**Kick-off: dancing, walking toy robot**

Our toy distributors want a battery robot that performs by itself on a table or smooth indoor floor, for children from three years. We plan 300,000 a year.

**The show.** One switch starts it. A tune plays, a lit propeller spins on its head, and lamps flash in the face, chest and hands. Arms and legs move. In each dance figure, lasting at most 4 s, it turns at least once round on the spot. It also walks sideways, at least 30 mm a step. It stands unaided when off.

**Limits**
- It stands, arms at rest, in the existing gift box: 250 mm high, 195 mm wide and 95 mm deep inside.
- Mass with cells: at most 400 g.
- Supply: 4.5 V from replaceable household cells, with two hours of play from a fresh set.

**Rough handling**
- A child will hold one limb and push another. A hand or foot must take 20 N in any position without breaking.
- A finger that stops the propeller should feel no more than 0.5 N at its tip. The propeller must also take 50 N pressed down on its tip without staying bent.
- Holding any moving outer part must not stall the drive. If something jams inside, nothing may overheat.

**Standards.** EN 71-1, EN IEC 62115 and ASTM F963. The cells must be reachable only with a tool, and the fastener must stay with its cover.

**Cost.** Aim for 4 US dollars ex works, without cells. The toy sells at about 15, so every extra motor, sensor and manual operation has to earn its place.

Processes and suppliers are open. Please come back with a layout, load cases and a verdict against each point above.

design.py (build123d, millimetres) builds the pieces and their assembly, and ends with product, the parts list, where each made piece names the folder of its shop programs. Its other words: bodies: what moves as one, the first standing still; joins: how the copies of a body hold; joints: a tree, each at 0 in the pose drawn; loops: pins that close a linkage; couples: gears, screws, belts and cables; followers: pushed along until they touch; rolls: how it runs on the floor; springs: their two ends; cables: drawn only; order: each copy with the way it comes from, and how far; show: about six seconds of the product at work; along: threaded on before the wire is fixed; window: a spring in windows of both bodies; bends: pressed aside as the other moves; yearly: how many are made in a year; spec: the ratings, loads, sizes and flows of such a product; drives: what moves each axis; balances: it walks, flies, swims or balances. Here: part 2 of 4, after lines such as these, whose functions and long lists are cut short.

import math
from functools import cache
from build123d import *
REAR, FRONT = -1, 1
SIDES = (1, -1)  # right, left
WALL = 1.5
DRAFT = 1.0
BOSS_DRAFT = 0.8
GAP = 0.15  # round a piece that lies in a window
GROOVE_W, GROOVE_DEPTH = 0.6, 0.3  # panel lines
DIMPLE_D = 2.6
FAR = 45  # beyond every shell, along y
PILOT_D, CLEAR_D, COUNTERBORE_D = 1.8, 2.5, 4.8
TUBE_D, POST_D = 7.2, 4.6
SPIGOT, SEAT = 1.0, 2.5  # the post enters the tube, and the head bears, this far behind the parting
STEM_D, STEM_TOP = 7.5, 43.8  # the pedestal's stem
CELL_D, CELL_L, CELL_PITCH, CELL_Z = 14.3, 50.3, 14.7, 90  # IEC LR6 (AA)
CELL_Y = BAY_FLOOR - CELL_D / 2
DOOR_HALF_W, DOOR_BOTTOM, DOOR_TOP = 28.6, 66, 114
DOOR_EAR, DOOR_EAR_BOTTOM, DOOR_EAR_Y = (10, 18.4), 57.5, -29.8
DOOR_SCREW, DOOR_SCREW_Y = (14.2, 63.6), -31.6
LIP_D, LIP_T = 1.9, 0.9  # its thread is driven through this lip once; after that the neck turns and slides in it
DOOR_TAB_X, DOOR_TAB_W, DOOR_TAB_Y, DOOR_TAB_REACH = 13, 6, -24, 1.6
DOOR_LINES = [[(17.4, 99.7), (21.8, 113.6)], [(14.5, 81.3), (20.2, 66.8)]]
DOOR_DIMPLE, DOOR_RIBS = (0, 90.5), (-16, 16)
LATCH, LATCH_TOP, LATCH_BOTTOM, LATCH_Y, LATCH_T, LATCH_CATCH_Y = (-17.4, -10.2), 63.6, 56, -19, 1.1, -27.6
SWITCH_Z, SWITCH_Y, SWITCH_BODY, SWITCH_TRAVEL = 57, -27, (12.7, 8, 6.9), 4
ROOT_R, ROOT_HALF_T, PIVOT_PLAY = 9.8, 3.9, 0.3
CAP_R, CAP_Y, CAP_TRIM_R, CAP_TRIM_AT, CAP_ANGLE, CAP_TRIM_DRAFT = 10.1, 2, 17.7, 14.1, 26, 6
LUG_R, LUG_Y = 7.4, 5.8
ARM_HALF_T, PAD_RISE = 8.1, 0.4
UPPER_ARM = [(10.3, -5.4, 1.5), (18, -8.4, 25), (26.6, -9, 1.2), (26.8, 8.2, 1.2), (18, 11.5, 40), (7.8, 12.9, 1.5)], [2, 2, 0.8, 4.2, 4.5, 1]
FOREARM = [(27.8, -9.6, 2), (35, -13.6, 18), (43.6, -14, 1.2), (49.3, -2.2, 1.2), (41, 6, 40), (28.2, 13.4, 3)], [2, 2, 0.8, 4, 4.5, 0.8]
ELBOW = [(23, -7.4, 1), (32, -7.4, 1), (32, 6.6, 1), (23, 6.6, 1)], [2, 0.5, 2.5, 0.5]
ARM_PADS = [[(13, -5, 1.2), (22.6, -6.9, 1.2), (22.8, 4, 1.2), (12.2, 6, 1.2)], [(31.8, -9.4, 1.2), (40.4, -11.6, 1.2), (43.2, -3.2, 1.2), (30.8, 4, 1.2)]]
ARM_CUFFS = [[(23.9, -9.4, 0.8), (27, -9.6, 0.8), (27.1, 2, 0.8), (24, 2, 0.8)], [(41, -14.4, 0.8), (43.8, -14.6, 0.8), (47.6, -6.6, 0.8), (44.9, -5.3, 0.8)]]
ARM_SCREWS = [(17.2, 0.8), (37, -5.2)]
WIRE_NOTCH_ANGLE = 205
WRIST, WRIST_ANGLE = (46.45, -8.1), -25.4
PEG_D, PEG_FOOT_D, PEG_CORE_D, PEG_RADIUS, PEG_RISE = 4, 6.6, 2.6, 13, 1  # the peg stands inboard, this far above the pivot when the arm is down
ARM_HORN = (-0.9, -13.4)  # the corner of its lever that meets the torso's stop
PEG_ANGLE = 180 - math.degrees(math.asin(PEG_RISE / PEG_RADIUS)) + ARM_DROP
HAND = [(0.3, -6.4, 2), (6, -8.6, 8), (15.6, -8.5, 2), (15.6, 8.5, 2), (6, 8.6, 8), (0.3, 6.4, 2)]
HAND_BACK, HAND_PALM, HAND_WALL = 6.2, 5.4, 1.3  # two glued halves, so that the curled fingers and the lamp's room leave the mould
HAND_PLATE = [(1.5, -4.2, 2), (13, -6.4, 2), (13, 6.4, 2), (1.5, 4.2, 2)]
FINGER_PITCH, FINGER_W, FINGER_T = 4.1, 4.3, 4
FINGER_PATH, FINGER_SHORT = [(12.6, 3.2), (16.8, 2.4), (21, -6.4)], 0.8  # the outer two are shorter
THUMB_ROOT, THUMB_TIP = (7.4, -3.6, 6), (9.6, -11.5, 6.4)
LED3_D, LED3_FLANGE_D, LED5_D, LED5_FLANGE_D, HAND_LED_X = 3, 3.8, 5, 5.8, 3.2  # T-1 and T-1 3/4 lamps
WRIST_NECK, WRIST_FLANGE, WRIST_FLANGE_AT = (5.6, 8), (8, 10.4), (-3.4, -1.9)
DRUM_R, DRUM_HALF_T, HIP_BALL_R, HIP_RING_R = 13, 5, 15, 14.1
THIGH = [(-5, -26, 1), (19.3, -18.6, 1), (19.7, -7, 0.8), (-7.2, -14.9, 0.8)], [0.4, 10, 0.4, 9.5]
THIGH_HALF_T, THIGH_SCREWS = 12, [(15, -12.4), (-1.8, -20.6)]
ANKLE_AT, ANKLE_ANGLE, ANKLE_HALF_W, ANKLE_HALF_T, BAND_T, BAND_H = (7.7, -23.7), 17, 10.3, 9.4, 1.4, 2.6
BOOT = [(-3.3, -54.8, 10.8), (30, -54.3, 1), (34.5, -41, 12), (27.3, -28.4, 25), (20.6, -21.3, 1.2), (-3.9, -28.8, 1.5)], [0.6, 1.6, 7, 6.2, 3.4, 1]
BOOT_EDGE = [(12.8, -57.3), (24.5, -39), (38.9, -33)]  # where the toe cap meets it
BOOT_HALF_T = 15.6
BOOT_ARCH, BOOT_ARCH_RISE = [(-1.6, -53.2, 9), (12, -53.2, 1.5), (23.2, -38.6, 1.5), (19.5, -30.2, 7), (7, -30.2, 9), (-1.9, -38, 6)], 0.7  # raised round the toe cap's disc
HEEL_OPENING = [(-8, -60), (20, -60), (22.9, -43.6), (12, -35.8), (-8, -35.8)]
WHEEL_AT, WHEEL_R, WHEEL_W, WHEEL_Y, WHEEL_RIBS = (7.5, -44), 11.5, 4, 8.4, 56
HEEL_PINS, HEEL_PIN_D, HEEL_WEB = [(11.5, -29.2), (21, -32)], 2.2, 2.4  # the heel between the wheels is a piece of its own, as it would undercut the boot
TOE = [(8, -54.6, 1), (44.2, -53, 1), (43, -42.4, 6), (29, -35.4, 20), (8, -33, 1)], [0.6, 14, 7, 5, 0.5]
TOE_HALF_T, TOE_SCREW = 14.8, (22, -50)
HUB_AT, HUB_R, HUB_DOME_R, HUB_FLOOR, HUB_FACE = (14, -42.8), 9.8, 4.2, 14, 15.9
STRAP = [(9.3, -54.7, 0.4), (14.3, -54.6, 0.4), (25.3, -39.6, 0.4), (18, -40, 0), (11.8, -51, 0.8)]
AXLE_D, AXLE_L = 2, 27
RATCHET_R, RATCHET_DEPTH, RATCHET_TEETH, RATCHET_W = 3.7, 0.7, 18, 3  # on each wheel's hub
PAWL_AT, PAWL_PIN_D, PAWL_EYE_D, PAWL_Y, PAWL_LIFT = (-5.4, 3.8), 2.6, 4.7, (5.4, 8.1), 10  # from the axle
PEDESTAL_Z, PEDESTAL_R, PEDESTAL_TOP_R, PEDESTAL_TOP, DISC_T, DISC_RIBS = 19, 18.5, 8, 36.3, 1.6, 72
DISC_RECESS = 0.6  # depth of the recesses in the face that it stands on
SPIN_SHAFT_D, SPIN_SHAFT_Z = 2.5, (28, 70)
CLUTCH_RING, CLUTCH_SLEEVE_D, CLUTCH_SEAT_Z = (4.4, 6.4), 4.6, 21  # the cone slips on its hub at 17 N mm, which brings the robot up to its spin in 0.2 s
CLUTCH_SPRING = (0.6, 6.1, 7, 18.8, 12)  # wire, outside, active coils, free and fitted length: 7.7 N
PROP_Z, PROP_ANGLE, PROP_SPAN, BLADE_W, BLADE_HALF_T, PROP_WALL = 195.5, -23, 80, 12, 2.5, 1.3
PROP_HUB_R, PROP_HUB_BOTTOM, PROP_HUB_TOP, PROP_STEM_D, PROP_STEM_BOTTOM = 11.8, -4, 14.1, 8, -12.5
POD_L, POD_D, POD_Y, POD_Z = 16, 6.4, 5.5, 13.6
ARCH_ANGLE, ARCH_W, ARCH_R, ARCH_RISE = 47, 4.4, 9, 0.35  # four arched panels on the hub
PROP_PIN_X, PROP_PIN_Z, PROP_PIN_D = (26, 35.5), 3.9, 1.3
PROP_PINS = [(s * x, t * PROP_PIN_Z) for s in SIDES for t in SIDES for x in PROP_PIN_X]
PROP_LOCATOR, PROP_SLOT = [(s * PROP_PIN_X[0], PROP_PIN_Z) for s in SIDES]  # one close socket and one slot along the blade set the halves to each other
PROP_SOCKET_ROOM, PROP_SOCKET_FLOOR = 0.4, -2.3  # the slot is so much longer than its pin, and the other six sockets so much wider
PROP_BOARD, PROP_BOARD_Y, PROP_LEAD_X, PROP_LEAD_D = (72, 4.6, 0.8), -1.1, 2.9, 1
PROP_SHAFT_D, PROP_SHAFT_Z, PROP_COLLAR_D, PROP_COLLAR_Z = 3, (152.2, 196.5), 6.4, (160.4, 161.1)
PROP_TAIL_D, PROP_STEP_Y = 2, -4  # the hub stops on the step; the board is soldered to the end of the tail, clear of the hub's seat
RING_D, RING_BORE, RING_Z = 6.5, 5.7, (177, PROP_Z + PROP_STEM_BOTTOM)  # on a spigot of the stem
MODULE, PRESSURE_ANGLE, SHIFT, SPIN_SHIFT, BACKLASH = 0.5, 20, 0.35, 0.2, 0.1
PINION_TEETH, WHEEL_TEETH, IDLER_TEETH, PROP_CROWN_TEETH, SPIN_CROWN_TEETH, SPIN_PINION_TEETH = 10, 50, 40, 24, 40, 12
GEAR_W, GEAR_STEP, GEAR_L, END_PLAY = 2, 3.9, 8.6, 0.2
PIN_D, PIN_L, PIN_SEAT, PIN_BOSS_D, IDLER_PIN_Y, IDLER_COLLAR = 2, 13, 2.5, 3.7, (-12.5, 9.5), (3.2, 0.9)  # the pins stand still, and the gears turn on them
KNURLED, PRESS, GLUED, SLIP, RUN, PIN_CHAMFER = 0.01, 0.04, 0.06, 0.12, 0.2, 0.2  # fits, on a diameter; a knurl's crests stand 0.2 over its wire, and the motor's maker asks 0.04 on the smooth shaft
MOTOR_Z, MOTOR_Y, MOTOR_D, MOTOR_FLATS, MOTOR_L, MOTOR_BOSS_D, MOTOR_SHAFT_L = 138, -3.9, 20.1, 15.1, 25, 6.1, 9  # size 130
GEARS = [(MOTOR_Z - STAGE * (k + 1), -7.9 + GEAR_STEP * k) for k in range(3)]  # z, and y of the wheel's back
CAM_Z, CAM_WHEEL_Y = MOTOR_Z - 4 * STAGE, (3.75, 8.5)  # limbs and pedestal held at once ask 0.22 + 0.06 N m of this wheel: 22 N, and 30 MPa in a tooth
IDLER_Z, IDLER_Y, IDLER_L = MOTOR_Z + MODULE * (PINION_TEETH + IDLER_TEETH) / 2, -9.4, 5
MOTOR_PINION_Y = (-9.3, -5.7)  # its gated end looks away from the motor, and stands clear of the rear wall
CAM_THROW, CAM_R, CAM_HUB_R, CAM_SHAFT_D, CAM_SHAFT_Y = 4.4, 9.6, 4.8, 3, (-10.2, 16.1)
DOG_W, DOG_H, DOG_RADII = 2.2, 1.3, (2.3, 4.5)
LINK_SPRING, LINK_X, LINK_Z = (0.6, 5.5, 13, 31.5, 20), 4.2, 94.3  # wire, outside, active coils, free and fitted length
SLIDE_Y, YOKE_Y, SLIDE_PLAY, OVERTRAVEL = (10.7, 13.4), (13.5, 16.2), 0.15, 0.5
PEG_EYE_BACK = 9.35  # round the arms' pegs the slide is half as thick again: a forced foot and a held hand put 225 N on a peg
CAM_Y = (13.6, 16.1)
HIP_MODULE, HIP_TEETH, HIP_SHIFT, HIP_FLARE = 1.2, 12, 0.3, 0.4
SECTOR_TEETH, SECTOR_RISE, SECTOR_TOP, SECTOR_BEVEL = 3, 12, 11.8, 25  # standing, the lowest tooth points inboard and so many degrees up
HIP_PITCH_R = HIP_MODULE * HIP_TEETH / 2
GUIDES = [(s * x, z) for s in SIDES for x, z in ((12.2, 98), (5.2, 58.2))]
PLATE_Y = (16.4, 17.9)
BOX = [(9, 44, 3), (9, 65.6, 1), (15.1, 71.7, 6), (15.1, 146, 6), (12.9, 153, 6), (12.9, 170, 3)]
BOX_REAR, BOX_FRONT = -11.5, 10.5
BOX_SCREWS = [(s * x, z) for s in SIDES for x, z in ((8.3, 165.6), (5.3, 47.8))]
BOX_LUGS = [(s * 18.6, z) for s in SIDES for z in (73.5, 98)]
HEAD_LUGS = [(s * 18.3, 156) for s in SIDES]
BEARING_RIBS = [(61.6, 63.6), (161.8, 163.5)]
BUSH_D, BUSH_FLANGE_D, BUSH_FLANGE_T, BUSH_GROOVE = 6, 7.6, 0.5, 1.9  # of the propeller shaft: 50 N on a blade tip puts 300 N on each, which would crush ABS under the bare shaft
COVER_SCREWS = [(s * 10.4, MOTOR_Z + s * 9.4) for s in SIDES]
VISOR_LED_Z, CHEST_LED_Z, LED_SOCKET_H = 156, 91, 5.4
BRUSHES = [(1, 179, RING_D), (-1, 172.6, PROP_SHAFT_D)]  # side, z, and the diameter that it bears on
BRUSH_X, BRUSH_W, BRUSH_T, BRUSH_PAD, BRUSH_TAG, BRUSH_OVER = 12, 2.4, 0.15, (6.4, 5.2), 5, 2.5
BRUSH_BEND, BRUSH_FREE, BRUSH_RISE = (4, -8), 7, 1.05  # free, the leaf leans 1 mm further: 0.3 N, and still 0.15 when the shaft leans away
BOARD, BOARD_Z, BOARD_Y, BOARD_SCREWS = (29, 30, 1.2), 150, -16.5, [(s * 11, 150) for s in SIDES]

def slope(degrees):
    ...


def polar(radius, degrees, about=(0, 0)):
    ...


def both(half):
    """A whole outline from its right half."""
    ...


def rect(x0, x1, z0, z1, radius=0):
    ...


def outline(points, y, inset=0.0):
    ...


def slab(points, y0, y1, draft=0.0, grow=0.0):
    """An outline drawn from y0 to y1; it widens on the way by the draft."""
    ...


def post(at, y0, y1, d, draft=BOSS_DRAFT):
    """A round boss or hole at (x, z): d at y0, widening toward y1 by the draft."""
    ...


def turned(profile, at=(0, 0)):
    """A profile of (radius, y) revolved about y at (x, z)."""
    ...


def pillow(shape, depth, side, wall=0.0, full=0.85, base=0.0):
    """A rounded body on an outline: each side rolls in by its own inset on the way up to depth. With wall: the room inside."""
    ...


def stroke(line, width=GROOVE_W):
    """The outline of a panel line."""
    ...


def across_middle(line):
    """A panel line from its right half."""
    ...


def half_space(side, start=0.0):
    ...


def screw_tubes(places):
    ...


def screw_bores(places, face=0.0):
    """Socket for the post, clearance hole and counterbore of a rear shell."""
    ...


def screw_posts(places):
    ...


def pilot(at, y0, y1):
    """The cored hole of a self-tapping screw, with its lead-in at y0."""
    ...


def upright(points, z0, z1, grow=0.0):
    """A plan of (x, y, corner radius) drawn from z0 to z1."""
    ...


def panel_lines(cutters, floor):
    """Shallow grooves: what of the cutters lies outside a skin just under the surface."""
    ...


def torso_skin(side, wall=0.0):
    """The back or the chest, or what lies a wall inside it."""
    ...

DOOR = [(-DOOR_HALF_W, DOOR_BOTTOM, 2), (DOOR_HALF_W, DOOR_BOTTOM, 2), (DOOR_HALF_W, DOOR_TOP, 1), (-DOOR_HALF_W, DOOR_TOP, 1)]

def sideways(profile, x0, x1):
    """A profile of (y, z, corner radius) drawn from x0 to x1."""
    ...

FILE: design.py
def make_battery_door():
    skin, under, buried = torso_skin(REAR, 0.0), torso_skin(REAR, WALL), torso_skin(REAR, WALL / 2)
    root, t = DOOR_BOTTOM + 0.1, LATCH_T
    spring = [(-FAR, root + t + 0.3), (LATCH_Y, root + t, 1.8), (LATCH_Y, LATCH_TOP - t, 1.8), (-FAR, LATCH_TOP - t - 0.3), (-FAR, LATCH_TOP - 0.3), (LATCH_Y - t, LATCH_TOP, 0.8), (LATCH_Y - t, root - 0.3, 0.8), (-FAR, root)]
    barb = [(LATCH_CATCH_Y + 0.1, LATCH_TOP - 0.4), (LATCH_CATCH_Y + 2.6, LATCH_TOP - 0.4), (LATCH_CATCH_Y + 2.6, LATCH_TOP - 1.3), (LATCH_CATCH_Y + 0.7, LATCH_TOP - 2), (LATCH_CATCH_Y + 0.1, LATCH_TOP - 2)]
    hook = [(DOOR_TAB_Y + y, DOOR_TOP + z) for y, z in ((0, -1.2), (0, DOOR_TAB_REACH - 0.5), (-0.5, DOOR_TAB_REACH), (-1.2, DOOR_TAB_REACH), (-1.2, 0.1), (-7, 0), (-7, -1.35))]
    with BuildPart() as plan:
        add(slab(DOOR, -15, -FAR))
        add(slab(rect(*DOOR_EAR, DOOR_EAR_BOTTOM, DOOR_BOTTOM + 1, 1), -36, -15, -DRAFT))
        add(slab(rect(*LATCH, LATCH_BOTTOM, LATCH_TOP - 0.25), -20, -FAR, -BOSS_DRAFT, 0.15))  # the latch's thumb pad
    with BuildPart() as door:
        add(skin & plan.part)
        add(under, mode=Mode.SUBTRACT)
        add(buried & slab(rect(*DOOR_EAR, DOOR_EAR_BOTTOM, DOOR_BOTTOM + 1.6, 1), -36, DOOR_EAR_Y, -DRAFT, -0.05))
        add(slab(rect(DOOR_EAR[0] - 1, DOOR_EAR[1] + 1, DOOR_EAR_BOTTOM - 1, DOOR_BOTTOM), DOOR_EAR_Y, -15), mode=Mode.SUBTRACT)
        add(buried & sideways(spring, LATCH[0] - 1, LATCH[1] + 1) & slab(rect(*LATCH, LATCH_BOTTOM, DOOR_BOTTOM + 3), -36, -15, -BOSS_DRAFT, 0.16))
        add([sideways(barb, LATCH[0] - 1.2, LATCH[0]), sideways(barb, LATCH[1], LATCH[1] + 1.2)])
        add([buried & slab(rect(x - 0.45, x + 0.45, CELL_Z - CELL_PITCH - 3, CELL_Z + CELL_PITCH + 2), CELL_Y - CELL_D / 2 - 0.25, -FAR, BOSS_DRAFT) for x in DOOR_RIBS])  # hold the cells in
        add([buried & sideways(hook, s * DOOR_TAB_X - DOOR_TAB_W / 2, s * DOOR_TAB_X + DOOR_TAB_W / 2) for s in SIDES])
        lip = [(CLEAR_D / 2, DOOR_SCREW_Y + LIP_T), (LIP_D / 2, DOOR_SCREW_Y + LIP_T), (LIP_D / 2, DOOR_SCREW_Y)]
        add(turned([(0, -20), (CLEAR_D / 2, -20), *lip, (COUNTERBORE_D / 2, DOOR_SCREW_Y), (COUNTERBORE_D / 2 + 0.2, -FAR), (0, -FAR)], DOOR_SCREW), mode=Mode.SUBTRACT)
        lines = [*[slab(stroke(across_middle(line)), -20, -FAR) for line in DOOR_LINES], post(DOOR_DIMPLE, -20, -FAR, DIMPLE_D, 0)]
        add(panel_lines(lines, torso_skin(REAR, GROOVE_DEPTH)), mode=Mode.SUBTRACT)
    return door.part


def cap_trim(side):
    """The torso's recess, which a cap is trimmed to."""
    return post((CAP_TRIM_AT, 0), 0, side * FAR, 2 * (CAP_TRIM_R - GAP - (ROOT_HALF_T + PIVOT_PLAY) * slope(CAP_TRIM_DRAFT)), CAP_TRIM_DRAFT)


def shoulder_cap(side):
    """About the shoulder's axis; x points away from the torso."""
    rim = ROOT_HALF_T + PIVOT_PLAY
    with BuildPart() as cap:
        with BuildSketch():
            with Locations((0, side * CAP_Y)):
                Circle(CAP_R)
                Circle(CAP_R - 1.4, mode=Mode.SUBTRACT)
            with Locations((CAP_R, side * (rim + CAP_R))):
                Rectangle(2 * CAP_R, 2 * CAP_R, mode=Mode.INTERSECT)
        revolve(axis=Axis.Y)
        if side == REAR:
            add(post((0, 0), -LUG_Y, 1.3 - CAP_Y - CAP_R, TUBE_D))
        else:
            add(post((0, 0), 0.5, CAP_Y + CAP_R - 0.9, POST_D))
        add(cap_trim(side), mode=Mode.INTERSECT)
    return cap.part


def make_rear_shoulder_cap():
    with BuildPart() as cap:
        add(shoulder_cap(REAR))
        seat = -LUG_Y - WALL
        add(turned([(0, 0), (CLEAR_D / 2, 0), (CLEAR_D / 2, seat), (COUNTERBORE_D / 2, seat), (COUNTERBORE_D / 2 + 0.2, -20), (0, -20)]), mode=Mode.SUBTRACT)
    return cap.part


def make_front_shoulder_cap():
    with BuildPart() as cap:
        add(shoulder_cap(FRONT))
        add(pilot((0, 0), 0.5, CAP_Y + CAP_R - WALL), mode=Mode.SUBTRACT)
    return cap.part


# ---------------------------------------------------------------- gear teeth


def involute(angle):
    return math.tan(angle) - angle


def half_tooth(radius, teeth, module, shift):
    """Half the angle that a tooth takes at a radius."""
    alpha, pitch = math.radians(PRESSURE_ANGLE), module * teeth / 2
    thick = module * (math.pi / 2 + 2 * shift * math.tan(alpha) - BACKLASH)
    return thick / (2 * pitch) + involute(alpha) - involute(math.acos(min(1, pitch * math.cos(alpha) / radius)))


def toothed(teeth, y, shift, first, module, count, flare, less=0.0):
    """The outline of involute teeth at y, so much less all round. A fillet widens each root by flare."""
    pitch = module * teeth / 2
    root, tip = pitch + module * (shift - 1.25) - less, pitch + module * (shift + 0.9) - less
    start = max(root, pitch * math.cos(math.radians(PRESSURE_ANGLE)))
    spot = lambda r, a: Vector(r * math.cos(a), y, r * math.sin(a))
    half = lambda r: half_tooth(r, teeth, module, shift) - 1.2 * less / r
    middles = [math.radians(first + 360 * k / teeth) for k in range(count or teeth)]
    edges, foot = [], half(start) + flare / root
    fillet_to = lambda flank, end: Edge.make_tangent_arc(flank, Vector(-flank.X, 0, -flank.Z), end) if flare else Edge.make_line(flank, end)
    for middle, following in zip(middles, [*middles[1:], middles[0] + 2 * math.pi]):
        up, down = ([spot(r, middle + way * half(r)) for r in (start, (start + tip) / 2, tip)] for way in (-1, 1))
        edges += [fillet_to(up[0], spot(root, middle - foot)).reversed()] if start > root else []
        edges += [Edge.make_three_point_arc(*up), Edge.make_line(up[-1], down[-1]), Edge.make_three_point_arc(*down[::-1])]
        edges += [fillet_to(down[0], spot(root, middle + foot))] if start > root else []
        edges.append(Edge.make_three_point_arc(spot(root, middle + foot), spot(root, (middle + following) / 2), spot(root, following - foot)))
    return Wire(edges)


def spur(teeth, y0, y1, shift=0.0, first=90.0, module=MODULE, count=None, draft=0.0, flare=0.0):
    """Involute teeth from y0 to y1, the first at that angle from x; count leaves a sector."""
    base = toothed(teeth, y0, shift, first, module, count, flare)
    if draft:
        return Solid.make_loft([base, toothed(teeth, y1, shift, first, module, count, flare, (y1 - y0) * slope(draft))], ruled=True)
    return Solid.extrude(Face(base), (0, y1 - y0, 0))


def crown_teeth(teeth, pinion, shift, radii, axis_y, face_y):
    """The teeth of a crown wheel for a pinion whose axis lies at axis_y; they stand back from face_y, with a gap at the bottom."""
    pitch, small, sections = MODULE * teeth / 2, MODULE * pinion / 2, []
    tip, root = small + MODULE * (shift - 0.85), face_y - axis_y + 0.2
    for r in radii:
        rolling, angle = small * r / pitch, math.acos(pitch * math.cos(math.radians(PRESSURE_ANGLE)) / r)
        half = rolling * (math.pi / pinion - half_tooth(rolling, pinion, MODULE, shift)) - MODULE * BACKLASH * 1.5
        side = [(min(half + (d - rolling) * math.tan(angle), 0.42 * math.pi * 2 * r / teeth), axis_y + d) for d in (tip, root)]
        sections.append(Wire.make_polygon([(x, y, -r) for x, y in side + [(-x, y) for x, y in side[::-1]]]))
    tooth = Solid.make_loft(sections, ruled=True)
    return [tooth.rotate(Axis.Y, 360 * (k + 0.5) / teeth) for k in range(teeth)]


def ribbed(radius, ribs, depth):
    """The outline of a knurled rim."""
    return [polar(radius - depth * (k % 2), 90 + 180 * k / ribs) for k in range(2 * ribs)]


def bore(d, y0, y1, lead=0.25):
    """A through hole on the y axis with a lead-in at each end."""
    r = d / 2
    return turned([(0, y0 - 0.1), (r + lead + 0.1, y0 - 0.1), (r, y0 + lead), (r, y1 - lead), (r + lead + 0.1, y1 + 0.1), (0, y1 + 0.1)])


def mirrored(piece):
    with BuildPart() as left:
        add(piece.mirror(Plane.YZ))
    return left.part


# ---------------------------------------------------------------- arms and hands

WRIST_PLACE = Pos(WRIST[0], 0, WRIST[1]) * Rot(0, -WRIST_ANGLE, 0)


def limb_root(radius, half, link, side, wall):
    """The round root of a limb and the web that joins it to the limb."""
    return [post((0, 0), 0, side * (half - wall), 2 * (radius - wall), -DRAFT), slab(link, 0, side * (half - wall), -DRAFT, -wall)]


@cache
def arm_half(side, wall=0.0):
    with BuildPart() as half:
        add(pillow(UPPER_ARM, ARM_HALF_T, side, wall))
        add(post((0, 0), -side, side * FAR, 2 * (CAP_R + 0.4 + wall), 2), mode=Mode.SUBTRACT)  # clears the shoulder caps
        for body in (*limb_root(ROOT_R, ROOT_HALF_T, rect(0, 14, -4.2, 7), side, wall), pillow(ELBOW, ARM_HALF_T - 1.9, side, wall), pillow(FOREARM, ARM_HALF_T, side, wall)):
            add(body)
    return half.part


def wrist_opening(side):
    high, wide = WRIST_NECK
    return WRIST_PLACE * slab(rect(-3, 20, -high / 2, high / 2), side * (wide / 2 + 0.1), -side, DRAFT, 0.1)


def wire_notch():  # for the hand's wires
    return Rot(0, -WIRE_NOTCH_ANGLE, 0) * slab(rect(ROOT_R - 2.6, ROOT_R + 3, -2, 2), -2.2, 1, DRAFT)


def arm_shell(side, bosses):
    hub = TUBE_D + PIVOT_PLAY
    with BuildPart() as room:
        add(arm_half(side, WALL))
        add([post((0, 0), 0, side * FAR, hub + 2.4), *bosses], mode=Mode.SUBTRACT)
    with BuildPart() as shell:
        add(arm_half(side))
        for pad in ARM_PADS:
            add(pillow((pad, [0.7] * 4), ARM_HALF_T + PAD_RISE, side, base=ARM_HALF_T - 2.4))
        for cuff in ARM_CUFFS:
            add(pillow((cuff, [2, 0.4, 0.8, 0.4]), ARM_HALF_T + 0.4, side))
        add(room.part, mode=Mode.SUBTRACT)
        add([post((0, 0), -side, side * FAR, hub), wrist_opening(side)], mode=Mode.SUBTRACT)
    return shell.part


@cache
def make_right_arm_rear():
    with BuildPart() as shell:
        add(arm_shell(REAR, screw_tubes(ARM_SCREWS)))
        add(screw_bores(ARM_SCREWS), mode=Mode.SUBTRACT)
        add(wire_notch(), mode=Mode.SUBTRACT)
    return shell.part


@cache
def make_right_arm_front():
    peg, top = polar(PEG_RADIUS, PEG_ANGLE), SLIDE_Y[1] + 1
    with BuildPart() as shell:
        add(arm_shell(FRONT, screw_posts(ARM_SCREWS)))
        add([post(at, -SPIGOT, 0, POST_D) for at in ARM_SCREWS])
        add([pilot(at, -SPIGOT, ARM_HALF_T - 1.2) for at in ARM_SCREWS], mode=Mode.SUBTRACT)
        reach = PEG_RADIUS + PEG_FOOT_D / 2 + 0.8
        lever = [polar(ROOT_R - 0.9, PEG_ANGLE - 34), (*polar(reach, PEG_ANGLE - 12), 3), (*polar(reach, PEG_ANGLE + 12), 3), (*ARM_HORN, 0.6), (ARM_HORN[0], -ROOT_R + 1)]
        add(slab(lever, 0, ROOT_HALF_T, -DRAFT).cut(post((0, 0), -1, FAR, 2 * ROOT_R - 1.6, 0)))
        foot, step = PEG_FOOT_D / 2, PEG_EYE_BACK - 0.4
        add(turned([(0, 1), (foot, 1), (foot, ROOT_HALF_T), (PEG_D / 2 + 0.5, step - 0.5), (PEG_D / 2 + 0.03, step), (PEG_D / 2 - 0.02, top - 0.4), (PEG_D / 2 - 0.4, top), (0, top)], peg))
        add(post(peg, -1, step - 3, PEG_CORE_D, -2), mode=Mode.SUBTRACT)
    return shell.part


def make_left_arm_rear():
    return mirrored(make_right_arm_rear())


def make_left_arm_front():
    return mirrored(make_right_arm_front())


@cache
def hand_half(side, wall=0.0):
    """The back of the hand (side 1) or its palm."""
    shape, depth = ((HAND, [2.5, 3, 1.5, 3, 2.5, 1]), HAND_BACK) if side > 0 else ((HAND, [2, 2, 7.4, 2, 2, 1.2]), HAND_PALM)
    return pillow(shape, depth, side, wall, 0.8 if side > 0 else 0.45)


def hand_shell(side, digits):
    (high, wide), (flange_high, flange_wide), (x0, x1) = WRIST_NECK, WRIST_FLANGE, WRIST_FLANGE_AT
    r, flange = LED3_D / 2 + 0.1, LED3_FLANGE_D / 2 + 0.05
    lamp_way = [(0, x0 - 1), (r + 0.2, x0 - 1), (r + 0.2, HAND_LED_X - 0.05), (flange, HAND_LED_X - 0.05), (flange, HAND_LED_X + 1.05), (r, HAND_LED_X + 1.05), (r, HAND_LED_X + 3), (0, HAND_LED_X + 3)]
    with BuildPart() as room:
        add(hand_half(side, HAND_WALL))
        add(slab(rect(0, HAND_LED_X + 2.1, -3, 3), 0, side * 2.9), mode=Mode.SUBTRACT)
        add(slab(rect(0, HAND_LED_X + 2.1, -3, 3), side * 2.9, side * 10, DRAFT), mode=Mode.SUBTRACT)  # holds the lamp
    with BuildPart() as shell:
        add(hand_half(side))
        for digit in digits:
            add(digit)
        add(room.part, mode=Mode.SUBTRACT)
        add(slab(rect(x1 - 0.5, 1.4, -wide / 2, wide / 2), 0, side * high / 2))
        add(slab(rect(x0, x1, -flange_wide / 2, flange_wide / 2), 0, side * flange_high / 2, -DRAFT))
        add(turned(lamp_way).rotate(Axis.Z, -90), mode=Mode.SUBTRACT)
    return shell.part


def finger(z, length):
    root, knuckle, tip = (Vector(x, y, z) for x, y in FINGER_PATH)
    tip = knuckle + (tip - knuckle) * length
    down = (tip - knuckle).normalized()
    stations = [(root, Vector(1, 0, 0), 1, 1), (knuckle - Vector(1.3, -0.5, 0), Vector(1, -0.4, 0), 1, 1), (knuckle + down * 2, down, 1, 1), (tip - down * 0.7, down, 1, 0.88), (tip, down, 0.7, 0.66)]
    section = lambda wide, thick: outline(rect(-FINGER_W / 2 * wide, FINGER_W / 2 * wide, -FINGER_T / 2 * thick, FINGER_T / 2 * thick, 1.5 * thick), 0).rotate(Axis.X, 90)
    return Solid.make_loft([Plane(at, x_dir=(0, 0, 1), z_dir=way) * section(*size) for at, way, *size in stations], ruled=True)


def make_hand_back():
    with BuildPart() as hand:
        add(hand_shell(1, [finger(k * FINGER_PITCH, 1 if abs(k) < 1 else FINGER_SHORT) for k in (-1.5, -0.5, 0.5, 1.5)]))
        add(pillow((HAND_PLATE, [0.8] * 4), HAND_BACK + 1.1, 1, base=HAND_BACK - 1.2))
        add(slab(HAND, 0, -20, grow=GAP), mode=Mode.SUBTRACT)
    return hand.part


@cache
def make_right_palm():
    (x0, y0, z0), (x1, y1, z1) = THUMB_ROOT, THUMB_TIP
    stations = [(x0, 0, z0, 3.4, 2.2), (x0 + 0.3, y0, z0 + 0.1, 3, 2), (x1 - 0.2, y1 + 0.7, z1, 1.1, 1.4), (x1 - 0.3, y1, z1, 0.8, 1)]
    with BuildPart() as palm:
        add(hand_shell(-1, [Solid.make_loft([outline(rect(x - a, x + a, -z - b, -z + b, 0.7 * min(a, b)), y) for x, y, z, a, b in stations], ruled=True)]))
    return palm.part


def make_left_palm():
    with BuildPart() as palm:
        add(make_right_palm().mirror(Plane.XY))
    return palm.part


# ---------------------------------------------------------------- legs

ANKLE_PLACE = Pos(ANKLE_AT[0], 0, ANKLE_AT[1]) * Rot(0, -ANKLE_ANGLE, 0)
HEEL_Y = WHEEL_Y + WHEEL_W + 0.3


def ankle(grow, z0, z1):
    """The waist under the ankle band, along z."""
    plan = [(ANKLE_HALF_W - 3, -ANKLE_HALF_T, 7), (ANKLE_HALF_W + 0.3, 0, 12), (ANKLE_HALF_W - 3, ANKLE_HALF_T, 7)]
    return upright(both(plan), z0, z1, grow)


@cache
def leg_half(side, wall=0.0):
    with BuildPart() as half:
        add(pillow(THIGH, THIGH_HALF_T, side, wall, 0.6))
        add(post((0, 0), -side, side * FAR, 2 * (HIP_RING_R + 0.4 + wall), DRAFT), mode=Mode.SUBTRACT)  # clears the hip
        for body in limb_root(DRUM_R, DRUM_HALF_T, [(-3, -8), (-3.6, -20.5), (17.6, -14.5), (13.2, -4.5)], side, wall):
            add(body)
        add((ANKLE_PLACE * ankle(-wall, -2.6 - 1.6 * wall, 2.2 + 1.2 * wall)) & half_space(side))
        add(pillow(BOOT, BOOT_HALF_T, side, wall, 0.9).cut(slab([*BOOT_EDGE, (FAR, BOOT_EDGE[0][1])], -side, side * 20, BOSS_DRAFT, wall)))
    return half.part


def hub_cover(y0, y1, grow=0.0):
    """The disc over the axle, and the strap that joins it to the toe cap."""
    return post(HUB_AT, y0, y1, 2 * (HUB_R + grow), 0).fuse(slab(STRAP, y0, y1, grow=grow))


def leg_openings(side):
    """For the wheels, and the notch in the drum."""
    return [slab(HEEL_OPENING, side * HEEL_Y, -side, DRAFT), Rot(0, -30, 0) * slab(rect(DRUM_R - 2.4, DRUM_R + 3, -3, 3), side * 2.2, -side, DRAFT)]


def leg_shell(side, bosses):
    hub = TUBE_D + PIVOT_PLAY
    with BuildPart() as room:
        add(leg_half(side, WALL))
        add([post((0, 0), 0, side * FAR, hub + 2.6), *bosses, *[post(at, side * (HEEL_WEB / 2 + 0.1), side * FAR, POST_D) for at in HEEL_PINS]], mode=Mode.SUBTRACT)
        add(slab(rect(-10, 30, -60, HUB_AT[1] + HUB_R + 1.2), side * HEEL_Y, side * FAR), mode=Mode.SUBTRACT)  # under the toe cap's disc
    with BuildPart() as shell:
        add(leg_half(side))
        add(pillow((BOOT_ARCH, [0.9] * len(BOOT_ARCH)), BOOT_HALF_T + BOOT_ARCH_RISE, side, base=BOOT_HALF_T - 1.3))
        add(room.part, mode=Mode.SUBTRACT)
        add(leg_openings(side), mode=Mode.SUBTRACT)
        add(hub_cover(side * HUB_FLOOR, side * FAR, GAP), mode=Mode.SUBTRACT)
        add(post(WHEEL_AT, side * (HEEL_Y - 2.4), side * (HEEL_Y + 0.5), POST_D + 0.4))  # the axle's bearing
        add(post(WHEEL_AT, 0, side * (HUB_FLOOR + 1), AXLE_D + RUN, 0), mode=Mode.SUBTRACT)
        add([post((0, 0), -side, side * FAR, hub), *[post(at, 0, side * 10, HEEL_PIN_D + 0.2, -BOSS_DRAFT) for at in HEEL_PINS]], mode=Mode.SUBTRACT)
    return shell.part


@cache
def make_right_leg_rear():
    with BuildPart() as shell:
        add(leg_shell(REAR, screw_tubes(THIGH_SCREWS)))
        add(screw_bores(THIGH_SCREWS), mode=Mode.SUBTRACT)
    return shell.part


@cache
def make_right_leg_front():
    first = 180 - SECTOR_RISE - (SECTOR_TEETH - 1) * 360 / HIP_TEETH
    land = HIP_PITCH_R - HIP_MODULE / 2
    bevel = turned([(0, 0), (DRUM_R, 0), (DRUM_R, SECTOR_TOP - (DRUM_R - land) * slope(SECTOR_BEVEL)), (land - 1, SECTOR_TOP + slope(SECTOR_BEVEL)), (0, SECTOR_TOP + 1)])  # leads the rack in
    with BuildPart() as shell:
        add(leg_shell(FRONT, screw_posts(THIGH_SCREWS)))
        add([post(at, -SPIGOT, 0, POST_D) for at in THIGH_SCREWS])
        add([pilot(at, -SPIGOT, 6.2) for at in THIGH_SCREWS], mode=Mode.SUBTRACT)
        add(spur(HIP_TEETH, DRUM_HALF_T - 0.5, SECTOR_TOP, HIP_SHIFT, first, HIP_MODULE, SECTOR_TEETH, 0.6, HIP_FLARE) & bevel)  # meshes with the slide's rack
        add(post((0, 0), -1, FAR, TUBE_D + PIVOT_PLAY), mode=Mode.SUBTRACT)
    return shell.part


def make_left_leg_rear():
    return mirrored(make_right_leg_rear())


def make_left_leg_front():
    return mirrored(make_right_leg_front())


def toe_half(side, wall=0.0):
    return pillow(TOE, TOE_HALF_T, side, wall, 0.72)


def toe_cap(side, bosses):
    with BuildPart() as room:
        add(toe_half(side, WALL))
        add(bosses, mode=Mode.SUBTRACT)
    with BuildPart() as cap:
        add(toe_half(side))
        add(room.part, mode=Mode.SUBTRACT)
        add(toe_trim(side), mode=Mode.SUBTRACT)
        add(hub_cover(side * HUB_FLOOR, side * HUB_FACE))
        rise = 2.2
        with BuildSketch(Plane.XY.offset(HUB_AT[1])):
            with BuildLine():
                foot, top = (HUB_AT[0] + HUB_DOME_R, side * HUB_FACE), (HUB_AT[0], side * (HUB_FACE + rise))
                TangentArc(top, foot, tangent=(1, 0))
                Polyline(foot, (HUB_AT[0], side * HUB_FACE), top)
            make_face()
        revolve(axis=Axis((HUB_AT[0], 0, HUB_AT[1]), (0, 1, 0)))
    return cap.part


def toe_trim(side):
    """The boot, which the toe cap butts against."""
    return slab([(-10, BOOT_EDGE[0][1]), *BOOT_EDGE, (BOOT_EDGE[-1][0], -10), (-10, -10)], side * 20, -side, BOSS_DRAFT, 0)


@cache
def make_right_toe_cap_rear():
    with BuildPart() as cap:
        add(toe_cap(REAR, screw_tubes([TOE_SCREW])))
        add(screw_bores([TOE_SCREW]), mode=Mode.SUBTRACT)
    return cap.part


@cache
def make_right_toe_cap_front():
    with BuildPart() as cap:
        (x, z), r = TOE_SCREW, POST_D / 2 + 0.2
        add(toe_cap(FRONT, [slab(rect(x - r, x + r, z - 8, z + r, r - 0.3), 0, FAR, BOSS_DRAFT)]))
        add(post(TOE_SCREW, -SPIGOT, 0, POST_D))
        add(pilot(TOE_SCREW, -SPIGOT, 12), mode=Mode.SUBTRACT)
    return cap.part


def make_left_toe_cap_rear():
    return mirrored(make_right_toe_cap_rear())


def make_left_toe_cap_front():
    return mirrored(make_right_toe_cap_front())


def make_ankle_band():
    with BuildPart() as band:
        add(ankle(BAND_T, -BAND_H / 2, BAND_H / 2))
        add(ankle(0, -BAND_H, BAND_H), mode=Mode.SUBTRACT)
    return band.part


def make_heel():
    """Fills the heel between the two wheels; about the axle."""
    r, half = WHEEL_R - 0.8, WHEEL_Y - 0.3
    top = HEEL_OPENING[-1][1] - WHEEL_AT[1] - 0.4
    rim = [(-r, -r, r - 0.4), (r - 1.2, -r, r - 2), (r - 1.2, top, 3), (-r, top, 0.5)]
    pins = [(x - WHEEL_AT[0], z - WHEEL_AT[1]) for x, z in HEEL_PINS]
    web = [(0, top - 1), (r - 2, top - 4), (pins[1][0] + 2.4, pins[1][1] - 1.4, 2), (pins[1][0] + 1.4, pins[1][1] + 2.6, 2), (pins[0][0] - 2.4, pins[0][1] + 2.2, 2)]
    with BuildPart() as heel:
        for side in (REAR, FRONT):
            add(slab(rim, 0, side * half, -DRAFT))
            add(slab(rim, side * HEEL_WEB / 2, side * FAR / 4, DRAFT, -1.4), mode=Mode.SUBTRACT)
        add(slab(web, -HEEL_WEB / 2, HEEL_WEB / 2))
        add([post(at, -4, 4, HEEL_PIN_D, 0) for at in pins])
        for side in (REAR, FRONT):  # the pawl's pin and its two ribs, on either side, as the left foot takes the heel turned round
            (x, z), seat = (side * PAWL_AT[0], PAWL_AT[1]), side * (PAWL_Y[0] - 0.2)
            add(post((x, z), side * PAWL_Y[1], 0, PAWL_PIN_D - 0.04, 0.6))
            add([slab(rib, seat, 0, BOSS_DRAFT) & slab(rim, -FAR, FAR, grow=-0.5) for rib in (rect(x - 0.5, x + 0.5, z, top), rect(x, -side * r, z - 0.5, z + 0.5))])
        add(post((0, 0), -HEEL_WEB, HEEL_WEB, AXLE_D + 1, 0), mode=Mode.SUBTRACT)
    return heel.part


def ratchet_tooth(k):
    """Tip and root of the kth steep face; the first stands on top and looks toward -x."""
    return [polar(r, 90 + 360 * k / RATCHET_TEETH) for r in (RATCHET_R, RATCHET_R - RATCHET_DEPTH)]


def make_heel_wheel():
    """From its inner face."""
    with BuildPart() as wheel:
        add(slab(ribbed(WHEEL_R, WHEEL_RIBS, 0.35), 0, WHEEL_W))
        add(post((0, 0), 1.5, WHEEL_W + 1, 2 * WHEEL_R - 4, 2), mode=Mode.SUBTRACT)
        add(slab([p for k in range(RATCHET_TEETH) for p in ratchet_tooth(k)], -RATCHET_W, 0))
        add(bore(AXLE_D - KNURLED, -RATCHET_W, 1.5), mode=Mode.SUBTRACT)
    return wheel.part

def make_pawl():
    """About the axle. Its weight keeps it in the front wheel's ratchet, so that both feet roll only toward +x."""
    (_, root), (crest, _), (x, z) = ratchet_tooth(0), ratchet_tooth(1), PAWL_AT
    nose = [(root[0] - 0.06, root[1] + 0.05), (root[0] - 0.06, root[1] + 2, 0.6), (x, z + PAWL_EYE_D / 2 - 0.1), (x + 1, z - 1.4), (crest[0], crest[1] + 0.03)]
    with BuildPart() as pawl:
        add([post(PAWL_AT, *PAWL_Y, PAWL_EYE_D, 0), slab(nose, *PAWL_Y)])
        add(Pos(x, 0, z) * bore(PAWL_PIN_D + RUN + 0.05, *PAWL_Y, 0.15), mode=Mode.SUBTRACT)
    return pawl.part


def collar(d, wide, low, high):
    return [(d / 2, low), (wide / 2, low), (wide / 2, high), (d / 2, high)]


def wire_pin(d, length, extra=()):
    """A pin of cut wire along z with chamfered ends; extra is a collar's (radius, z)."""
    r, c = d / 2, PIN_CHAMFER
    with BuildPart() as pin:
        with BuildSketch(Plane.XZ):
            Polygon((0, 0), (r - c, 0), (r, c), *extra, (r, length - c), (r - c, length), (0, length), align=None)
        revolve(axis=Axis.Z)
    return pin.part


def make_gear_pin():
    return wire_pin(PIN_D, PIN_L)


def idler_collar():
    low = IDLER_Y + IDLER_L + END_PLAY - IDLER_PIN_Y[0]
    return collar(PIN_D, IDLER_COLLAR[0], low, low + IDLER_COLLAR[1])


def make_idler_pin():
    return wire_pin(PIN_D, IDLER_PIN_Y[1] - IDLER_PIN_Y[0], idler_collar())


def make_axle():
    return wire_pin(AXLE_D, AXLE_L)


# ---------------------------------------------------------------- pedestal and propeller (y is their axis)


def make_pedestal_cone():
    """From the top of the disc. It is loose on the shaft; the robot's weight bears on the end of its stem."""
    base = PEDESTAL_Z + DISC_T
    top, stem, r = PEDESTAL_TOP - base, STEM_TOP - base, (SPIN_SHAFT_D + RUN) / 2
    with BuildPart() as cone:
        with BuildSketch():
            Polygon((PEDESTAL_R, 0), (PEDESTAL_R - 0.1, 2.2), (PEDESTAL_R - 0.8, 2.6), (PEDESTAL_TOP_R, top), (STEM_D / 2, top), (STEM_D / 2 - 0.15, stem), (r + 0.3, stem), (r, stem - 0.3),
                    (r + 0.09, top - WALL), (PEDESTAL_TOP_R - 0.8, top - WALL), (PEDESTAL_R - WALL - 0.5, 2), (PEDESTAL_R - WALL, 2 - 0.3), (PEDESTAL_R - WALL, 0), align=None)
        revolve(axis=Axis.Y)
    return cone.part


def make_pedestal_hub():
    """From the shaft's lower end. The spring presses its ring against the roof of the cone."""
    (inner, outer), sleeve = CLUTCH_RING, CLUTCH_SLEEVE_D / 2
    seat, face = CLUTCH_SEAT_Z + CLUTCH_SPRING[-1] - SPIN_SHAFT_Z[0], PEDESTAL_TOP - WALL - SPIN_SHAFT_Z[0]
    with BuildPart() as hub:
        with BuildSketch():
            Polygon((0, 0), (sleeve - 0.08, 0), (sleeve, seat), (outer, seat), (outer, face), (inner, face), (inner - 0.2, face - 0.3), (0, face - 0.3), align=None)
        revolve(axis=Axis.Y)
        add(bore(SPIN_SHAFT_D - KNURLED, 0, face - 0.3), mode=Mode.SUBTRACT)
    return hub.part


def make_pedestal_disc():
    spigot = PEDESTAL_R - WALL - GLUED / 2
    with BuildPart() as disc:
        add(slab(ribbed(PEDESTAL_R, DISC_RIBS, 0.3), 0, DISC_T))
        add(turned([(spigot - 1.5, 1), (spigot, 1), (spigot, DISC_T + 1.3), (spigot - 0.3, DISC_T + 1.6), (spigot - 1.5, DISC_T + 1.6)]))
        seat, top, r = CLUTCH_SEAT_Z - PEDESTAL_Z, SPIN_SHAFT_Z[0] - PEDESTAL_Z - 0.5, CLUTCH_SLEEVE_D / 2
        add(turned([(0, 1), (r + 2, 1), (r + 2, seat), (r, seat), (r - 0.08, top), (r - 1.05, top), (r - 1.15, seat), (0, seat)]))  # seats the spring, and backs the hub while it is pressed on
        add([post(polar(10, 120 * k), DISC_RECESS, -1, 3.5, 2) for k in range(3)] + [post((0, 0), DISC_RECESS, -1, 7, 2)], mode=Mode.SUBTRACT)
    return disc.part


def propeller_hub(wall=0.0):
    r, top = PROP_HUB_R - wall, PROP_HUB_TOP - wall
    with BuildPart() as hub:
        with BuildSketch():
            with BuildLine():
                Polyline((0, top), (0, PROP_HUB_BOTTOM + wall), (r - 1.6, PROP_HUB_BOTTOM + wall), (r - 0.13, -1.6), (r, POD_Y))
                ThreePointArc((r, POD_Y), (0.76 * r, POD_Y + 0.64 * (top - POD_Y)), (2, top))
                Line((2, top), (0, top))
            make_face()
        revolve(axis=Axis.Y)
    return hub.part


@cache
def propeller_body(wall=0.0):
    blade = (rect(-PROP_SPAN / 2, PROP_SPAN / 2, -BLADE_W / 2, BLADE_W / 2, 4.6), [1.6] * 4)
    fairing = (rect(-17, 17, -BLADE_W / 2 + 0.4, BLADE_W / 2 - 0.4, 3), [1.6, 8, 1.6, 8])
    with BuildPart() as body:
        add(propeller_hub(wall))
        add(pillow(blade, BLADE_HALF_T, 1, wall).fuse(pillow(blade, BLADE_HALF_T, -1, wall)))
        add(pillow(fairing, 9.5, 1, wall, 0.45))
    return body.part


def propeller_arches():
    plan, raised = rect(ARCH_R, 2 * PROP_HUB_R, -ARCH_W / 2, ARCH_W / 2, ARCH_W / 2 - 0.3), propeller_hub(-ARCH_RISE)
    arch = slab(plan, POD_Y, PROP_HUB_TOP, -DRAFT).fuse(slab(plan, POD_Y, PROP_HUB_BOTTOM - 1, -DRAFT))
    return [raised & arch.rotate(Axis.Y, turn + s * ARCH_ANGLE) for turn in (0, 180) for s in SIDES]


def propeller_cheeks():
    """The seam runs along the blades, and rises round the pods: these belong to the lower half."""
    return [slab(rect(-PROP_HUB_R - 4, PROP_HUB_R + 4, s * (BLADE_W / 2 + 0.3), s * 30), 0, POD_Y, -DRAFT) for s in SIDES]


def propeller_shell():
    with BuildPart() as pod:
        with BuildSketch():
            Ellipse(POD_L / 2, POD_D / 2)
            split(bisect_by=Plane.XZ)
        revolve(axis=Axis.X)
    with BuildPart() as shell:
        add(propeller_body())
        add(propeller_arches())
        add([Pos(0, POD_Y, s * POD_Z) * Rot(s * 60, 0, 0) * pod.part for s in SIDES])
        add(propeller_body(PROP_WALL), mode=Mode.SUBTRACT)
    return shell.part


def make_propeller_upper():
    with BuildPart() as upper:
        add(propeller_shell())
        add(half_space(-1).fuse(*propeller_cheeks()), mode=Mode.SUBTRACT)
        add(post((0, 0), PROP_HUB_TOP + 0.4, PROP_HUB_TOP - 0.9, 7.6, 10))
        add([post(at, -2.1, BLADE_HALF_T - 0.7, PROP_PIN_D) for at in PROP_PINS])
    return upper.part


def make_propeller_lower():
    stem, spigot, end = PROP_STEM_D / 2, (RING_BORE - GLUED) / 2, RING_Z[0] - PROP_Z
    seat, tail = (PROP_SHAFT_D - KNURLED) / 2, PROP_TAIL_D / 2 + 0.15
    ledge = PROP_STEP_Y + PROP_SHAFT_D / 2 - tail
    close, wide = PROP_PIN_D + GLUED, PROP_PIN_D + PROP_SOCKET_ROOM
    with BuildPart() as lower:
        add(propeller_shell())
        add(half_space(-1).fuse(*propeller_cheeks()), mode=Mode.INTERSECT)
        add(turned([(0, end), (spigot - 0.25, end), (spigot - 0.06, end + 0.4), (spigot, PROP_STEM_BOTTOM), (stem - 0.05, PROP_STEM_BOTTOM), (stem + 0.05, PROP_HUB_BOTTOM + 0.5), (stem, PROP_BOARD_Y), (0, PROP_BOARD_Y)]))
        add([turned([(0, -3.5), (0.9, -3.4), (1.5, -2.7), (1.6, -1.4), (1.5, 0), (0, 0)], at) for at in PROP_PINS])  # sockets of the upper half's pins
        add([post(at, PROP_SOCKET_FLOOR, 1, close if at == PROP_LOCATOR else wide) for at in PROP_PINS if at != PROP_SLOT], mode=Mode.SUBTRACT)
        with BuildSketch(Plane((PROP_SLOT[0], PROP_SOCKET_FLOOR, PROP_SLOT[1]), x_dir=(1, 0, 0), z_dir=(0, 1, 0))):
            SlotOverall(wide, close)
        extrude(amount=1 - PROP_SOCKET_FLOOR, taper=-BOSS_DRAFT, mode=Mode.SUBTRACT)
        add(turned([(0, end - 0.1), (seat + 0.45, end - 0.1), (seat + 0.2, end + 0.3), (seat + 0.12, PROP_STEM_BOTTOM), (seat, PROP_STEM_BOTTOM + 0.5), (seat, PROP_STEP_Y), (tail, ledge), (tail, ledge + 0.8), (tail + 0.4, ledge + 1.2), (tail + 0.5, 0), (0, 0)]), mode=Mode.SUBTRACT)
        add([post((PROP_LEAD_X, 0), (PROP_STEM_BOTTOM + PROP_BOARD_Y) / 2, y, PROP_LEAD_D, 0.6) for y in (end - 1, 0)], mode=Mode.SUBTRACT)  # a flute in the spigot guides the ring's lead into its hole
    return lower.part


# ---------------------------------------------------------------- gearbox

MOTOR_END = MOTOR_Y + MOTOR_L


def motor_shape(y0, y1, grow=0.0, draft=0.0):
    """The section of the 130 motor's can: a circle between two flats."""
    flats = slab(rect(-MOTOR_D, MOTOR_D, MOTOR_Z - MOTOR_FLATS / 2, MOTOR_Z + MOTOR_FLATS / 2), y0, y1, draft, grow)
    return post((0, MOTOR_Z), y0, y1, MOTOR_D + 2 * grow, draft) & flats


def shaft_ways():
    """The bearings of the two upright shafts, half in each housing; the propeller's hold its bushes."""
    return [Solid.make_cylinder(d / 2, z1 - z0, Plane((0, 0, z0))) for d, z0, z1 in ((SPIN_SHAFT_D + RUN, BOX[0][1] - 1, BEARING_RIBS[0][1] + 1), (BUSH_D + GLUED, BEARING_RIBS[1][0] - 1, BOX[-1][1] + 1))]


def housing(side, bosses):
    face = BOX_REAR if side == REAR else BOX_FRONT
    with BuildPart() as room:
        add(slab(both(BOX), 0, face - side * WALL, -DRAFT, -WALL))
        add([slab(rect(-20, 20, z0, z1), 0, face, BOSS_DRAFT) for z0, z1 in BEARING_RIBS], mode=Mode.SUBTRACT)
        add(bosses, mode=Mode.SUBTRACT)
    with BuildPart() as half:
        add(slab(both(BOX), 0, face, -DRAFT))
        add(room.part, mode=Mode.SUBTRACT)
        add([lug(at, side) for at in BOX_LUGS])
        add([post(at, -2, 2, CLEAR_D, 0) for at in BOX_LUGS] + shaft_ways(), mode=Mode.SUBTRACT)
    return half.part


def lug(at, side):
    (x, z), s, r = at, math.copysign(1, at[0]), 3.1
    root = s * (BOX[2][0] - 1)
    return slab([(root, z - r + 1.4), (x + s * r, z - r, 2.8), (x + s * r, z + r, 2.8), (root, z + r)], 0, side * WALL)


def make_gearbox_rear():
    floor, pad = BOX_REAR + WALL, CAM_SHAFT_Y[0] + 3
    bosses = [*[post((0, z), y - END_PLAY, BOX_REAR, PIN_BOSS_D, 0.6) for z, y in GEARS], *[slab(rect(-20, 20, z - 0.5, z + 0.5), y - 0.8, BOX_REAR, 0.6) for z, y in GEARS[1:]],
              post((0, CAM_Z), pad, BOX_REAR, 5.6), post((0, IDLER_Z), IDLER_Y - END_PLAY, BOX_REAR, 5.2), *[post(at, 0, BOX_REAR, TUBE_D - 1.4) for at in BOX_SCREWS]]
    with BuildPart() as half:
        add(housing(REAR, bosses))
        add([post(at, SPIGOT, 0, POST_D) for at in BOX_SCREWS] + [post((0, IDLER_Z), IDLER_PIN_Y[0] - 1, BOX_REAR, 5)])
        add(slab(rect(-5, 5, SWITCH_Z - 3, SWITCH_Z - 1.8), SWITCH_Y + SWITCH_BODY[1] + 0.1, BOX_REAR, BOSS_DRAFT))  # backs the switch against a thumb
        for x, z in HEAD_LUGS:
            add([post((x, z), 0, BOX_REAR, TUBE_D + 0.3, -BOSS_DRAFT), slab(rect(math.copysign(BOX[-1][0] - 0.9, x), x, z - 1.3, z + 1.3), 0, BOX_REAR, -BOSS_DRAFT)])
        for s, z, d in BRUSHES:
            top = d / 2 + BRUSH_RISE
            add([post((s * BRUSH_X, z), 0, -7, POST_D + 0.6, -BOSS_DRAFT), post((s * BRUSH_X, z), 0, top, POST_D, -BOSS_DRAFT), slab(rect(s * (BRUSH_X - 2.6), s * (BRUSH_X - 0.4), BOX[-1][1] - 1.2, z), 0, -7, -BOSS_DRAFT)])
            add(pilot((s * BRUSH_X, z), top, -6), mode=Mode.SUBTRACT)
        add([post(at, BOARD_Y, BOX_REAR, POST_D) for at in BOARD_SCREWS])
        add([pilot(at, BOARD_Y, BOX_REAR + 0.5) for at in BOARD_SCREWS] + [pilot(at, SPIGOT, floor + 1) for at in BOX_SCREWS], mode=Mode.SUBTRACT)
        add([turned([(0, 1), (COUNTERBORE_D / 2 + 0.12, 1), (COUNTERBORE_D / 2, floor), (CLEAR_D / 2, floor), (CLEAR_D / 2, BOX_REAR - 1), (0, BOX_REAR - 1)], at) for at in HEAD_LUGS], mode=Mode.SUBTRACT)
        add([socket((0, z), y - END_PLAY, y - PIN_SEAT, PIN_D - KNURLED) for z, y in GEARS], mode=Mode.SUBTRACT)
        add([socket((0, CAM_Z), pad, CAM_SHAFT_Y[0] - 0.2, CAM_SHAFT_D + RUN), socket((0, IDLER_Z), IDLER_Y - END_PLAY, IDLER_PIN_Y[0], PIN_D - KNURLED)], mode=Mode.SUBTRACT)
        add(post((0, MOTOR_Z), floor + 1, BOX_REAR - 1, 3, 0), mode=Mode.SUBTRACT)  # the motor shaft's tip
    return half.part


def socket(at, y0, y1, d):
    """The blind seat of a pin, with its lead-in at y0."""
    way, r = math.copysign(1, y1 - y0), d / 2
    return turned([(0, y0 - way * 0.1), (r + 0.3, y0 - way * 0.1), (r, y0 + way * 0.2), (r, y1), (0, y1)], at)


def lamp_socket(z, y):
    """Holds a 5 mm lamp by its flange; the wires leave by the slot."""
    top, r = y + LED_SOCKET_H, LED5_FLANGE_D / 2 + 0.05
    with BuildPart() as holder:
        add(turned([(r - 0.7, y), (r + 1.3, y), (r + 1.15, top), (r, top), (r, top - 1.2), (r - 0.6, top - 1.2)], (0, z)))
        add(slab(rect(-6, 6, z - 0.9, z + 0.9), y + 0.3, top + 1, DRAFT), mode=Mode.SUBTRACT)
    return holder.part


def make_gearbox_front():
    pad, idler = CAM_WHEEL_Y[1] + 0.12, IDLER_PIN_Y[1] - 2.2
    bosses = [*[post((0, z), y + GEAR_L + END_PLAY, BOX_FRONT, PIN_BOSS_D + 0.4, 0.6) for z, y in GEARS], post((0, CAM_Z), pad, BOX_FRONT, 2 * CAM_HUB_R + 2.6), post((0, IDLER_Z), idler, BOX_FRONT, 4.6),
              *[post(at, 0, BOX_FRONT, TUBE_D) for at in BOX_SCREWS], *[slab(rect(x - math.copysign(2.8, x), 2 * x, z - 2.8, z + 2.8, 2.6), 4, BOX_FRONT, BOSS_DRAFT) for x, z in COVER_SCREWS]]
    with BuildPart() as half:
        add(housing(FRONT, bosses))
        add(motor_shape(MOTOR_Y - WALL, BOX_FRONT - 0.5, 1.4, BOSS_DRAFT))  # the motor's cup
        add([motor_shape(MOTOR_Y, BOX_FRONT + 1, 0.05, BOSS_DRAFT), post((0, MOTOR_Z), MOTOR_Y + 1, MOTOR_Y - 3, MOTOR_BOSS_D + 0.3, 0)], mode=Mode.SUBTRACT)
        add([post(at, PLATE_Y[0], BOX_FRONT, POST_D) for at in GUIDES] + [lamp_socket(VISOR_LED_Z, BOX_FRONT)])
        add([pilot(at, PLATE_Y[0], BOX_FRONT - 2) for at in GUIDES] + [pilot(at, BOX_FRONT, 3) for at in COVER_SCREWS], mode=Mode.SUBTRACT)
        add([b.mirror(Plane.XZ) for b in screw_bores(BOX_SCREWS)], mode=Mode.SUBTRACT)
        add([socket((0, z), y + GEAR_L + END_PLAY, y - PIN_SEAT + PIN_L + 0.2, PIN_D + SLIP) for z, y in GEARS], mode=Mode.SUBTRACT)
        add([socket((0, IDLER_Z), idler, IDLER_PIN_Y[1] + 0.1, PIN_D + SLIP), socket((0, CAM_Z), pad, BOX_FRONT + 1, 2 * CAM_HUB_R + RUN)], mode=Mode.SUBTRACT)
    return half.part


def make_motor_cover():
    with BuildPart() as cover:
        add(motor_shape(MOTOR_END + 1.25, BOX_FRONT, 1.25, BOSS_DRAFT))
        for x, z in COVER_SCREWS:
            angle = math.degrees(math.atan2(z - MOTOR_Z, x))
            add(Pos(x, 0, z) * Rot(0, -angle, 0) * slab([(-5, -3), (2.8, -2.8, 2.6), (2.8, 2.8, 2.6), (-5, 3)], BOX_FRONT, BOX_FRONT + WALL))
        add(motor_shape(MOTOR_END + 0.05, BOX_FRONT - 1, 0.05, BOSS_DRAFT), mode=Mode.SUBTRACT)
        add(slab(rect(-8.2, 8.2, MOTOR_Z - 3.6, MOTOR_Z + 3.6, 2), MOTOR_END - 1, MOTOR_END + 2), mode=Mode.SUBTRACT)  # end bearing and terminals
        add([post(at, BOX_FRONT - 1, BOX_FRONT + 2, CLEAR_D, 0) for at in COVER_SCREWS], mode=Mode.SUBTRACT)
    return cover.part


def make_front_plate():
    """Holds slide, yoke and their springs against the gearbox."""
    (y0, y1), (top_x, top_z), (low_x, low_z) = PLATE_Y, GUIDES[0], GUIDES[1]
    edge, roof = top_x + 4, LINK_Z + LINK_SPRING[-1]
    with BuildPart() as plate:
        add(slab(both([(low_x + 4, low_z - 4, 3), (low_x + 4, low_z + 6, 3), (edge, low_z + 14, 3), (edge, top_z + 4, 3), (LINK_X + 4, roof, 3)]), y0, y1))
        add(lamp_socket(CHEST_LED_Z, y1))
        add([post(at, 0, FAR, CLEAR_D, 0) for at in GUIDES], mode=Mode.SUBTRACT)
    return plate.part


# ---------------------------------------------------------------- gears, cam, yoke and slide (y is their axis)


def wheel_and_pinion(teeth, pinion_end):
    with BuildPart() as gear:
        add(spur(teeth, 0, GEAR_W, -SHIFT, 90 + 180 / teeth))
        add(spur(PINION_TEETH, GEAR_W, pinion_end, SHIFT))
        add(bore(PIN_D + RUN, 0, pinion_end, 0.2), mode=Mode.SUBTRACT)
    return gear.part


def make_step_gear():
    return wheel_and_pinion(WHEEL_TEETH, GEAR_L)


def make_idler_gear():
    return wheel_and_pinion(IDLER_TEETH, IDLER_L)


def make_motor_pinion():
    length = MOTOR_PINION_Y[1] - MOTOR_PINION_Y[0]
    with BuildPart() as pinion:
        add(spur(PINION_TEETH, 0, length, SHIFT))
        add(bore(PIN_D - PRESS, 0, length, 0.2), mode=Mode.SUBTRACT)
    return pinion.part


def dogs(grow=0.0):
    """Two keys on the end of the wheel's hub; grown, their pockets in the cam."""
    return [slab(rect(s * DOG_RADII[0], s * DOG_RADII[1], -DOG_W / 2, DOG_W / 2, 0.4), CAM_Y[0], CAM_Y[0] + DOG_H + grow, -3, grow) for s in SIDES]


def make_cam_wheel():
    y0, y1 = CAM_WHEEL_Y
    pitch = MODULE * SPIN_CROWN_TEETH / 2
    with BuildPart() as wheel:
        add(spur(WHEEL_TEETH, y0, y1, -SHIFT, 90 + 180 / WHEEL_TEETH))
        add(crown_teeth(SPIN_CROWN_TEETH, SPIN_PINION_TEETH, SPIN_SHIFT, (pitch - 0.2, pitch + 1), 0, y0))
        add(post((0, 0), y1, CAM_Y[0], 2 * CAM_HUB_R, 0))
        add(dogs())
        add(turned([(CAM_HUB_R + 0.7, y1 + 1), (CAM_HUB_R + 0.9, y0 + GEAR_W), (pitch - 0.4, y0 + GEAR_W), (pitch - 0.2, y1 + 1)]), mode=Mode.SUBTRACT)
        add(bore(CAM_SHAFT_D - KNURLED, y0, CAM_Y[0]), mode=Mode.SUBTRACT)
    return wheel.part


def make_cam():
    y0, y1 = CAM_Y
    with BuildPart() as cam:
        add(post((0, CAM_THROW), y0, y1, 2 * CAM_R, 0))
        chamfer(cam.edges().filter_by(GeomType.CIRCLE), 0.3)
        add([*dogs(0.1), bore(CAM_SHAFT_D - KNURLED, y0, y1)], mode=Mode.SUBTRACT)
    return cam.part


def make_cam_shaft():
    return wire_pin(CAM_SHAFT_D, CAM_SHAFT_Y[1] - CAM_SHAFT_Y[0])


def tube(d, bore_d, length):
    with BuildPart() as piece:
        with BuildSketch():
            Circle(d / 2)
            Circle(bore_d / 2, mode=Mode.SUBTRACT)
        extrude(amount=length)
    return piece.part


def coil(wire, outside, coils, free, fitted):
    return tube(outside, outside - 2 * wire, fitted)


def make_clutch_spring():
    return coil(*CLUTCH_SPRING)
